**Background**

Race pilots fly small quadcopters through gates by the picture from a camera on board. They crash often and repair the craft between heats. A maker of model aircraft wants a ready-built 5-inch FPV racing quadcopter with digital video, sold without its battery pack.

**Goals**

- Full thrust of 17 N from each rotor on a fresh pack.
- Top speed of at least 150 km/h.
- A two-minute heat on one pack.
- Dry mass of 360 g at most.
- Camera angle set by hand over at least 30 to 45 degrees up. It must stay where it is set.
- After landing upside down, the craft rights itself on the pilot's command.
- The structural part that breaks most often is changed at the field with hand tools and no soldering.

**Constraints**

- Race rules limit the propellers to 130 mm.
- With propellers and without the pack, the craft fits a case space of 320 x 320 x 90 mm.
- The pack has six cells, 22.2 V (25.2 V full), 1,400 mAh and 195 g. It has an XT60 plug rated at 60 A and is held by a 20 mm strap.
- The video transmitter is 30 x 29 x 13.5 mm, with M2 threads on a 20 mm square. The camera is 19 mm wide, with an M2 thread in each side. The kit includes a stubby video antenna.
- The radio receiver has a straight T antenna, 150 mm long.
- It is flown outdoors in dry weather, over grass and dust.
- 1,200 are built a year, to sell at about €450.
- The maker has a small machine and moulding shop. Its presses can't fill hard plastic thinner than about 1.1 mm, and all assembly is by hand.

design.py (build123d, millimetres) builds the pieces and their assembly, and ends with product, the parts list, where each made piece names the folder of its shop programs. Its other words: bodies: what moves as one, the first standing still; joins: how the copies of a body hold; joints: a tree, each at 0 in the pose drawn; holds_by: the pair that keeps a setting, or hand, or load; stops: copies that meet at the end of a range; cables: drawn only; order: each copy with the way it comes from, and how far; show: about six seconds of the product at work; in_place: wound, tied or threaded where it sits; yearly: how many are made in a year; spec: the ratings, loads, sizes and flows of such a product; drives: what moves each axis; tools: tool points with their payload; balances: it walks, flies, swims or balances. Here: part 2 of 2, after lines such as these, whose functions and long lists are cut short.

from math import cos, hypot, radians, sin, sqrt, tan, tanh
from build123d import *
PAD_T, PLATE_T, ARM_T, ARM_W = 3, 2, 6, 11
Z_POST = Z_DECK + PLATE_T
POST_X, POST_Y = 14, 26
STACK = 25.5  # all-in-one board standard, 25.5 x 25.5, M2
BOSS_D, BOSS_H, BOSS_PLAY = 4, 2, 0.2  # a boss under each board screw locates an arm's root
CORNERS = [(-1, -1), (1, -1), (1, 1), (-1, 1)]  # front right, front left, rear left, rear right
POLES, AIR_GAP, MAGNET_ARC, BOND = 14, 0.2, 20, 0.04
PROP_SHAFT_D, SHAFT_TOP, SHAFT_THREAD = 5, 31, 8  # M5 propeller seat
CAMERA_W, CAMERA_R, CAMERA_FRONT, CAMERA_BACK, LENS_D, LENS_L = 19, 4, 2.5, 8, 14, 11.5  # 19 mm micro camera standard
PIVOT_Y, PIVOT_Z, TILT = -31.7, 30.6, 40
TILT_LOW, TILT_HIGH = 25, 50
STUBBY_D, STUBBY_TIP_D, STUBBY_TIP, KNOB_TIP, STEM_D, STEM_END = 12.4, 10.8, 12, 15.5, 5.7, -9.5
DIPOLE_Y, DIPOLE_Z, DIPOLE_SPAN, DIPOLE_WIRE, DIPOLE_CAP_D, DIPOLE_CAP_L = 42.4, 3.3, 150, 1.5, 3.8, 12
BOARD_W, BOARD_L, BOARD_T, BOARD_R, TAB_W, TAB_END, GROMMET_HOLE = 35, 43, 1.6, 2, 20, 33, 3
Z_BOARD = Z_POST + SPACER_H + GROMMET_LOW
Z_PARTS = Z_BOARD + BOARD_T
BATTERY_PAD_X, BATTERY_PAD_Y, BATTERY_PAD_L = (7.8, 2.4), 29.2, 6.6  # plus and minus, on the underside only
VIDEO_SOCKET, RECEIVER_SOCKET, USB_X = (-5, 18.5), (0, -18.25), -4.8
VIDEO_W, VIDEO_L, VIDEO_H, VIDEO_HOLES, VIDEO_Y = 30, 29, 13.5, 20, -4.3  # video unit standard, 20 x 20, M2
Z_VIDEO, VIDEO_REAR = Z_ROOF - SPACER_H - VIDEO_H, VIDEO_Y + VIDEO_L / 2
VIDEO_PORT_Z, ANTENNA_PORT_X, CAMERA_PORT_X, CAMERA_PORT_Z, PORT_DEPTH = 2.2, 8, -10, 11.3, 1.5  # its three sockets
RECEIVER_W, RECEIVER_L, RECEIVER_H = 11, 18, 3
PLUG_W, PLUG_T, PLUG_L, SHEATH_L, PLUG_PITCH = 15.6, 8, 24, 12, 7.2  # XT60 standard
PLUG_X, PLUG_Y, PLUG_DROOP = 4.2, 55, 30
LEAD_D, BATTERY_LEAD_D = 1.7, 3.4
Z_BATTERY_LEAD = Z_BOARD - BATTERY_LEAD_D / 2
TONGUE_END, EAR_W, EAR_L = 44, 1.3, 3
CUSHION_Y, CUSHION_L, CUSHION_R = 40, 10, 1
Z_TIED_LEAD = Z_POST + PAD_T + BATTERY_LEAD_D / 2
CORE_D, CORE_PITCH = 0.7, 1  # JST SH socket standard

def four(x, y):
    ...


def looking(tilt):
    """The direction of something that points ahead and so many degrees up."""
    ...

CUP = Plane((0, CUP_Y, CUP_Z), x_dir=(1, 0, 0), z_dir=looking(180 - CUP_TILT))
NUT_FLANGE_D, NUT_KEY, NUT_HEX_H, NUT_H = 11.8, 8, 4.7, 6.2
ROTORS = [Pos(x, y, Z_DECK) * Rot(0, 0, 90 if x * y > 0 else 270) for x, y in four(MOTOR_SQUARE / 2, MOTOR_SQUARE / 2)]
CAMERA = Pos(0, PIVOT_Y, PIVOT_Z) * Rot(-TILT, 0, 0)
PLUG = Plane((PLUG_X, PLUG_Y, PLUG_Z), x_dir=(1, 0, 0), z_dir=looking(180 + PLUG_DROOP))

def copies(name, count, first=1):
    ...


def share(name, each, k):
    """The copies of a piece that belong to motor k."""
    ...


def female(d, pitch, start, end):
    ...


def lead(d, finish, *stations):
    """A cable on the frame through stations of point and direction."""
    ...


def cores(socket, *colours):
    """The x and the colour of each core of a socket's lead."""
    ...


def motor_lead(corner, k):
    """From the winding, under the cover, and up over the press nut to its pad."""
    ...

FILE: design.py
def battery_lead(k, finish):
    """Its core is soldered flat on a pad under the board, and the tie takes the pull on the plug before it gets there."""
    x, pad = PLUG_X + (0.5 - k) * PLUG_PITCH, BATTERY_PAD_X[k]
    level = [(pad, BATTERY_PAD_Y, Z_BATTERY_LEAD), (pad, TAB_END - 3, Z_BATTERY_LEAD), (pad, CUSHION_Y - CUSHION_L / 2 + 0.5, Z_TIED_LEAD), (pad, TONGUE_END, Z_TIED_LEAD)]
    return lead(BATTERY_LEAD_D, finish, *[(point, AFT) for point in level], *[(PLUG.from_local_coords((x - PLUG_X, 0, z)), PLUG.z_dir) for z in (0, SHEATH_L)])


def video_lead(x, colour):
    """One core, in a loop that lets the roof be lifted and laid aside while it is plugged in"""
    y, rear, port = VIDEO_SOCKET[1], VIDEO_REAR, Z_VIDEO + VIDEO_PORT_Z
    return lead(CORE_D, f"{colour} plastic", ((x, y, Z_PARTS), ABOVE), ((x, y, Z_VIDEO), ABOVE), ((x, y + 3, Z_VIDEO + 3), AFT), ((x, y + 7, Z_VIDEO + 3), AFT),
                ((x, y + 12, Z_VIDEO + 8), ABOVE), ((x, y + 7, Z_VIDEO + 13), AHEAD), ((x, rear + 8, Z_VIDEO + 13), AHEAD), ((x, rear + 4, Z_VIDEO + 9), BELOW),
                ((x, rear + 4, port + 4), BELOW), ((x, rear, port), AHEAD), ((x, rear - PORT_DEPTH, port), AHEAD))


def video_coax():
    """From the antenna's stem, through one turn that gives the same slack"""
    rear, port = VIDEO_REAR, Z_VIDEO + VIDEO_PORT_Z
    turn = [((1, 18, 28.5), (0.2, -1, 0)), ((2.7, 13, 33.5), (0.2, 0, 1)), ((4.4, 18, 38.5), (0.2, 1, 0)), ((6.1, 23, 33.5), (0.2, 0, -1)), ((7.5, 18, 28.5), (0.1, -1, -0.1))]
    return lead(1.4, "black rubber", (CUP.from_local_coords((0, 0, STEM_END)), -CUP.z_dir), ((0, 24, 28.5), AHEAD), *turn,
                ((ANTENNA_PORT_X, rear, port), AHEAD), ((ANTENNA_PORT_X, rear - PORT_DEPTH, port), AHEAD))


ABOVE, BELOW, AHEAD, AFT = [0, 0, 1], [0, 0, -1], [0, -1, 0], [0, 1, 0]


def put(names, way=None, travel=20):
    step = {"put": [names] if isinstance(names, str) else names}
    return step | {"from": list(way), "travel": travel} if way is not None else step


def motor_steps(k):
    lower, upper = zip(share("Bearing outer ring", 2, k), share("Bearing inner ring", 2, k))
    return [
        {"group": f"wound stator {k}", "steps": [put(f"Stator-{k}"), {"put": [f"Winding-{k}"], "in_place": "wound"}]},
        # The magnets slide along their seats up to the bell's lip. The finished rotor is spun and balanced with putty to G6.3, 0.03 g mm.
        {"group": f"bell {k}", "steps": [put(f"Bell-{k}"), put(f"Flux ring-{k}", BELOW), put(share("Magnet", POLES, k), BELOW), put(f"Shaft-{k}", BELOW, 35),
                                         put(f"Balancing putty-{k}", BELOW)]},
        # Only the outer rings are pressed, into the bare base. The shaft slides in, and its collar and the O-ring preload the inner rings against their balls.
        {"group": f"motor {k}", "steps": [
            put(f"Motor base-{k}"), put(list(lower), BELOW), put(list(upper), ABOVE), put(f"@wound stator {k}", ABOVE), put(f"@bell {k}", ABOVE),
            put(f"Preload O-ring-{k}", BELOW), put(f"Shaft washer-{k}", BELOW), put(f"Shaft screw with thread lock-{k}", BELOW)]},
    ]


ROTOR_NAMES = ["front right rotor", "front left rotor", "rear left rotor", "rear right rotor"]
PROPELLERS = ["Propeller CW-1", "Propeller CCW-1", "Propeller CW-2", "Propeller CCW-2"]
EACH = range(1, 5)
CARBON = {"material": "phenolic laminate", "finish": "#262628 plastic"}
TPU = {"material": "TPU", "finish": "#222224 plastic"}
BLACK_ALLOY = {"material": "aluminium 7075-T6", "finish": "#2c2c2e anodised"}
CLEAR_BLUE = {"material": "PC", "finish": "#78d8e4 plastic"}
BEARING = {"bought": "BEARING 684"}
DARK = {"finish": "blackened steel"}
XT60 = "XT60H male plug 60 A with sheath"

product = {
    "name": "5-inch FPV racing quadcopter",
    "yearly": 1200,
    "pieces": {
        "Middle plate": {"folder": "middle_plate", **BLACK_ALLOY, "threads": [female(2, 0.4, (x, y, PLATE_T), (x, y, -BOSS_H)) for x, y in four(STACK / 2, STACK / 2)]},
        "Bottom plate": {"folder": "bottom_plate", **CARBON},
        "Top plate": {"folder": "top_plate", **CARBON},
        "Arm": {"folder": "arm", **CARBON},
        "Battery pad": {"folder": "battery_pad", "material": "rubber EPDM", "finish": "black rubber"},
        "Lead cushion": {"folder": "lead_cushion", "material": "rubber EPDM", "finish": "black rubber"},
        "Wire cover": {"folder": "wire_cover", "material": "PVC", "finish": "#2c2c2e plastic"},
        "Standoff": {"folder": "standoff", "material": "aluminium 7075-T6", "finish": "#58595d anodised"},
        "Motor base": {"folder": "motor_base", **BLACK_ALLOY},
        "Bell": {"folder": "bell", **BLACK_ALLOY},
        "Flux ring": {"folder": "flux_ring", "material": "mild steel S235", "finish": "zinc steel"},
        "Shaft": {"folder": "shaft", "material": "stainless steel 420", "finish": "stainless steel"},  # hardened to 34 HRC, as strong as a shaft of grade 5 titanium
        "Propeller CW": {"folder": "propeller_cw", **CLEAR_BLUE},
        "Propeller CCW": {"folder": "propeller_ccw", **CLEAR_BLUE},
        "Canopy": {"folder": "canopy", **TPU},
        "Fin": {"folder": "fin", **TPU, "finish": "#2f58c0 plastic"},
        "Video antenna holder": {"folder": "video_antenna_holder", **TPU},
        "Receiver antenna holder": {"folder": "receiver_antenna_holder", **TPU},
        "Control board": {"folder": "control_board", "material": "FR4", "finish": "#1c2a20 plastic"},
        "Stator": {"bought": "brushless motor stator stack 2207, 12 slots, 0.2 mm laminations, epoxy coated", "material": "electrical steel M270-35A", "finish": "#3d6a45 paint", "grams": 8.7},
        "Winding": {"bought": "enamelled copper wire, three-phase winding for 2050 rpm/V, 40 A", "material": "copper", "finish": "copper", "grams": 4.5},
        "Magnet": {"bought": "NdFeB arc magnet N52SH, 7 x 4 x 0.8, nickel plated", "finish": "nickel", "grams": 0.17},
        "Balancing putty": {"bought": "two-part epoxy balancing compound, blue", "finish": "#2f6fc0 plastic", "grams": 0.01},
        "Bearing outer ring": BEARING,
        "Bearing inner ring": BEARING,
        "Preload O-ring": {"bought": "ORING 4x1"},
        "Shaft washer": {"bought": "ISO7089 M2.5"},
        "Shaft screw with thread lock": {"bought": "ISO7380 M2.5x5"},
        # 0.8 N m on the nut clamps the hub with 800 N, whose friction carries seven times the motor's peak torque
        "Propeller lock nut": {"bought": "M5 flanged nylon-insert lock nut, anodised aluminium", "material": "aluminium 7075-T6", "finish": "#9c9ad8 anodised", "grams": 0.6,
                               "threads": [female(PROP_SHAFT_D, 0.8, (0, 0, 0), (0, 0, NUT_HEX_H))]},
        "Press nut": {"bought": "CLINCH M3", **DARK},  # the hardened kind, which clinches into 7075
        "Arm screw with thread lock": {"bought": "ISO7380 M3x12", **DARK},
        "Standoff screw with thread lock": {"bought": "ISO7380 M3x16", **DARK},
        "Front top screw with thread lock": {"bought": "ISO7380 M3x12", **DARK},
        "Rear top screw with thread lock": {"bought": "ISO7380 M3x10", **DARK},
        "Motor screw with thread lock": {"bought": "ISO7380 M3x10", **DARK},
        "Motor washer": {"bought": "ISO7089 M3", **DARK},  # it keeps the screw's tip 1.1 under the winding
        "Camera screw": {"bought": "ISO7045 M2x5", **DARK},  # it is slackened to set the tilt; the squeezed cheek keeps it tight
        "Fin screw with thread lock": {"bought": "ISO7045 M2x6", **DARK},
        "Video unit screw with thread lock": {"bought": "ISO7045 M2x8", **DARK},
        "Board screw with thread lock": {"bought": "ISO7045 M2x14"},
        "Fin nut": {"bought": "ISO4032 M2", **DARK},
        "Spacer": {"bought": "nylon spacer 2.2 x 4 x 2", "material": "PA6", "finish": "black plastic", "grams": 0.02},
        "Grommet": {"bought": "silicone damping grommet M2 x 8", "material": "silicone", "finish": "#3f9a4a rubber", "grams": 0.1},
        "Camera": {"bought": "digital FPV micro camera 19 mm, 720p at 120 frames a second, 155 degrees", "finish": "#38383c plastic", "grams": 5,
                   "threads": [female(2, 0.4, (side * CAMERA_W / 2, 0, 0), (side * (CAMERA_W / 2 - 4), 0, 0)) for side in (-1, 1)]},
        "Video unit": {"bought": "digital video transmitter 5.8 GHz, 7.4 to 26.4 V, 6 W", "finish": "aluminium", "grams": 18.5,
                       "threads": [female(2, 0.4, (x, y, VIDEO_H), (x, y, VIDEO_H - 6)) for x, y in four(VIDEO_HOLES / 2, VIDEO_HOLES / 2)]},
        "Video antenna": {"bought": "stubby antenna 5.8 GHz, left-hand circular, with U.FL lead", "finish": "#2c2c2e plastic", "grams": 2},
        "Receiver": {"bought": "long-range nano receiver 868/915 MHz, 5 V, in shrink sleeve", "finish": "black plastic", "grams": 0.5},
        "Receiver antenna": {"bought": "T dipole antenna 868/915 MHz with U.FL lead", "finish": "#222224 plastic", "grams": 3.4},
        "Capacitor": {"bought": "low-ESR electrolytic capacitor 470 uF 35 V, 10 x 12.5", "finish": "aluminium", "grams": 1.6},
        "Adhesive bead": {"bought": "flexible polyurethane staking adhesive, black", "material": "TPU", "finish": "black rubber", "grams": 0.1},  # it cures in place
        "Cable tie": {"bought": "nylon cable tie 100 x 2.5, 80 N, cut flush", "material": "PA6", "finish": "black plastic", "grams": 0.15},
        "Battery plug": {"bought": XT60, "finish": "#f0a020 plastic", "grams": 3.3},
        "Plug sheath": {"bought": XT60, "finish": "#505052 plastic", "grams": 0.6},
    },
    "bodies": {
        "frame": ["Middle plate-1"],
        **{name: [*[f"{piece}-{k}" for piece in ("Bell", "Flux ring", "Balancing putty", "Shaft", "Preload O-ring", "Shaft washer", "Shaft screw with thread lock", "Propeller lock nut")],
                  propeller, *share("Magnet", POLES, k), *share("Bearing inner ring", 2, k)] for k, name, propeller in zip(EACH, ROTOR_NAMES, PROPELLERS)},
        "camera": ["Camera-1", *copies("Camera screw", 2)],
    },
    "joins": [
        *[[f"Press nut-{k}", "Middle plate-1", "press"] for k in EACH],
        *[[f"Wire cover-{k}", f"Arm-{k}", "glue"] for k in EACH],  # adhesive tape, which peels off for a change of motor or arm
        *[[f"Stator-{k}", f"Motor base-{k}", "glue"] for k in EACH],
        *[[f"Winding-{k}", f"Stator-{k}", "tie"] for k in EACH],
        *[[ring, f"Motor base-{k}", "press"] for k in EACH for ring in share("Bearing outer ring", 2, k)],  # with retaining compound as well
        *[[f"Flux ring-{k}", f"Bell-{k}", "glue"] for k in EACH],
        *[[magnet, f"Flux ring-{k}", "glue"] for k in EACH for magnet in share("Magnet", POLES, k)],
        *[[f"Balancing putty-{k}", f"Flux ring-{k}", "glue"] for k in EACH],
        *[[f"Shaft-{k}", f"Bell-{k}", "press"] for k in EACH],
        ["Battery pad-1", "Bottom plate-1", "glue"],
        ["Lead cushion-1", "Middle plate-1", "glue"],
        ["Cable tie-1", "Middle plate-1", "tie"],
        ["Receiver-1", "Middle plate-1", "glue"],  # adhesive tape
        ["Capacitor-1", "Control board-1", "solder"],
        *[["Adhesive bead-1", held, "glue"] for held in ("Capacitor-1", "Control board-1")],
        ["Video antenna-1", "Video antenna holder-1", "press"],
        *[["Video antenna holder-1", f"Standoff-{k}", "press"] for k in (3, 4)],
        *[[f"Receiver antenna holder-{k}", f"Standoff-{5 - k}", "press"] for k in (1, 2)],
        *[["Receiver antenna-1", f"Receiver antenna holder-{k}", "press"] for k in (1, 2)],
    ],
    "joints": [
        *[{"name": name, "type": "hinge", "on": "frame", "moves": name, "at": list(place.position), "axis": ABOVE} for name, place in zip(ROTOR_NAMES, ROTORS)],
        {"name": "camera tilt", "type": "hinge", "on": "frame", "moves": "camera", "at": [0, PIVOT_Y, PIVOT_Z], "axis": [-1, 0, 0],
         "range": [TILT_LOW - TILT, TILT_HIGH - TILT], "holds_by": ["Camera screw-1", "Canopy-1"]},
    ],
    "stops": [{"joint": "camera tilt", "at": end - TILT, "between": ["Camera-1", "Canopy-1"]} for end in (TILT_LOW, TILT_HIGH)],
    # 2050 rpm/V gives 4.7 mN m an ampere: 0.11 N m at 24 A, 0.19 at 40 A, and 31,000 rpm with the propeller on.
    "drives": [{"joint": name, "by": [f"Stator-{k}", f"Bell-{k}"], "rated": 0.11, "peak": 0.19, "speed": 31000 * 6, "brake": False} for k, name in zip(EACH, ROTOR_NAMES)],
    # The payload is the pack, which a 20 mm strap through the gap between the plates draws against the pad; neither is drawn
    "tools": [{"on": "Battery pad-1", "at": [0, 0, 0], "payload_kg": 0.195}],
    "balances": True,
    # Rails, all on the control board:
    #   VBAT  6S pack through the XT60 and two 14 AWG leads, 22.2 V (25.2 full): about 4 A in a hover, 30 A over a race, bursts of 40 A a motor.
    #         The processor reads the shunts and trims the throttle to hold the mean of any five seconds to the plug's 60 A.
    #         It always keeps back 10 A of that to hover and steer.
    #   +10V  step-down converter from VBAT, 0.7 A: the video unit, which it shields from the spikes of braking, and the four gate drivers
    #   +5V   step-down converter from VBAT, or USB on the bench, 0.3 A: the receiver and the 3.3 V regulator
    #   +3V3  linear regulator from +5V, 0.1 A: flight processor, inertial sensor, four motor controllers, current amplifier
    # Each motor has a controller, a gate driver and six MOSFETs of 1.4 milliohm, and three 20 AWG leads along its arm; it has no encoder or brake.
    # The video unit hangs on a six-wire lead and feeds the camera by coax; the receiver hangs on a four-wire lead.
    # There is no stop button: the pilot's radio disarms the motors through the receiver, and so does loss of signal.
    # Like every racer it has no fuse or main switch: the plug isolates it, and the processor watches the pack's voltage and current.
    # The bridges lose 7 W at the motors' rated current, which the board's heavy copper gives off to the wind of flight.
    "cables": [
        *[motor_lead(corner, k) for corner in CORNERS for k in range(3)],
        battery_lead(0, "#d02020 plastic"),
        battery_lead(1, "black rubber"),
        # Video unit: supply, ground, two serial lines, signal ground and control; this lead and the next start in a keyed JST SH plug
        *[video_lead(x, colour) for x, colour in cores(VIDEO_SOCKET, "red", "black", "white", "grey", "brown", "yellow")],
        # Receiver: 5 V, ground and two serial lines, round the board's front edge
        *[lead(CORE_D, f"{colour} plastic", ((x, RECEIVER_SOCKET[1], Z_PARTS + 1), (0, -1, 0)), ((x, -BOARD_L / 2 - 4, Z_BOARD - 1), BELOW),
               ((x, -BOARD_L / 2, Z_POST + 2.4), (0, 1, 0)), ((x, -RECEIVER_L / 2, Z_POST + RECEIVER_H / 2), (0, 1, 0)))
          for x, colour in cores(RECEIVER_SOCKET, "red", "black", "white", "yellow")],
        # Coax of the two antennas
        video_coax(),
        lead(1.4, "black rubber", ((0, RECEIVER_L / 2 - PORT_DEPTH, Z_POST + RECEIVER_H / 2), AFT), ((0, RECEIVER_L / 2, Z_POST + RECEIVER_H / 2), AFT),
             ((-2.5, POST_Y - 2, Z_POST + RECEIVER_H / 2), (0, 1, -0.1)), ((-2.5, DIPOLE_Y - 2.2, DIPOLE_Z + 2.2), (0, 1, -1))),
        # Camera coax, along the video unit's side and through a slack loop behind it
        {"d": 1.2, "finish": "black rubber", "through": [
            ["camera", list((CAMERA * Pos(-3, CAMERA_BACK, 0)).position), list(-looking(TILT))],
            ["frame", [-6, -17, Z_VIDEO - 1.2], [-0.5, 1, 0]],
            ["frame", [-VIDEO_W / 2 + 2, -7, Z_VIDEO - 0.9], [-0.7, 1, 0]],
            ["frame", [-VIDEO_W / 2 - 1, 5, Z_VIDEO - 0.2], [0, 1, 0.1]],
            ["frame", [-VIDEO_W / 2 + 0.5, 15, Z_VIDEO + 1], [0.3, 1, 0.2]],
            ["frame", [CAMERA_PORT_X - 2, 20.5, Z_VIDEO + 6.3], [0.3, 0, 1]],
            ["frame", [CAMERA_PORT_X - 0.3, 15, Z_VIDEO + CAMERA_PORT_Z], [0.15, -1, 0]],
            ["frame", [CAMERA_PORT_X, VIDEO_REAR - PORT_DEPTH, Z_VIDEO + CAMERA_PORT_Z], AHEAD]]},
    ],
    "order": [
        put("Middle plate-1"),
        put(copies("Press nut", 4), ABOVE),
        *[put(f"Arm-{k}", (sx, sy, 0), 40) for k, (sx, sy) in zip(EACH, CORNERS)],
        put("Bottom plate-1", BELOW),
        put(copies("Arm screw with thread lock", 4), BELOW),
        put(copies("Standoff", 2), ABOVE),
        # The holders are threaded over the antenna's ends and take the rear standoffs; all five come up behind the frame and forward under the arms.
        {"group": "tail", "steps": [
            put("Receiver antenna-1"), put("Receiver antenna holder-1", (-1, 0, 0), 70), put("Receiver antenna holder-2", (1, 0, 0), 70), put(copies("Standoff", 2, 3), ABOVE)]},
        {"put": ["@tail"], "path": [[0, 8.5, 0], [0, 0, -45]]},
        put(copies("Standoff screw with thread lock", 4), BELOW),
        *[step for k in EACH for step in (*motor_steps(k), put(f"@motor {k}", ABOVE), put(share("Motor washer", 3, k), BELOW),
                                          put(share("Motor screw with thread lock", 3, k), BELOW))],
        put("Receiver-1", ABOVE),  # the antenna is plugged in while the deck is open
        put("Lead cushion-1", ABOVE),
        put(copies("Spacer", 4), ABOVE),
        {"group": "board", "steps": [
            put("Control board-1"), put(copies("Grommet", 4), BELOW), put("Capacitor-1", ABOVE), {"put": ["Adhesive bead-1"], "in_place": "poured"}]},
        put("@board", ABOVE, 30),
        put(copies("Board screw with thread lock", 4), ABOVE),
        put(["Battery plug-1", "Plug sheath-1"], (0, 1, 0)),  # its leads are soldered on at the bench, and it comes with the board
        {"put": ["Cable tie-1"], "in_place": "tied"},
        put(copies("Wire cover", 4), ABOVE),
        {"group": "video antenna", "steps": [put("Video antenna holder-1"), put("Video antenna-1", CUP.z_dir)]},
        put("@video antenna", ABOVE),
        {"group": "nose", "steps": [put("Canopy-1"), put("Camera-1", (0, 1, 0), 25), put("Camera screw-1", (-1, 0, 0)), put("Camera screw-2", (1, 0, 0))]},
        put("@nose", ABOVE, 35),
        {"group": "roof", "steps": [
            put("Top plate-1"), put("Fin-1", ABOVE), put("Fin nut-1", (0, 1, 0)), put("Fin screw with thread lock-1", BELOW),
            put(copies("Spacer", 4, 5), BELOW), put("Video unit-1", BELOW), put(copies("Video unit screw with thread lock", 4), ABOVE)]},
        put("@roof", ABOVE, 30),  # the video unit's three leads are plugged in before it comes down
        put(copies("Front top screw with thread lock", 2) + copies("Rear top screw with thread lock", 2), ABOVE),
        put("Battery pad-1", BELOW),
        put(PROPELLERS, ABOVE),
        put(copies("Propeller lock nut", 4), ABOVE),
    ],
    "show": [
        {"move": {"camera tilt": TILT_LOW - TILT}, "seconds": 0.7},
        {"move": {"camera tilt": TILT_HIGH - TILT}, "seconds": 0.8},
        *[{"move": dict(zip(ROTOR_NAMES, [-clockwise, against] * 2)), "seconds": 1.5, "steady": True} for clockwise, against in ((360, 360), (1440, 1440), (3240, 2520))],
    ],
    "spec": {
        "grams": 340,
        "volts": 22.2,
        "loads": [{"on": f"Motor base-{k}", "newtons": 17, "way": ABOVE} for k in EACH],  # full thrust on a fresh pack
    },
}
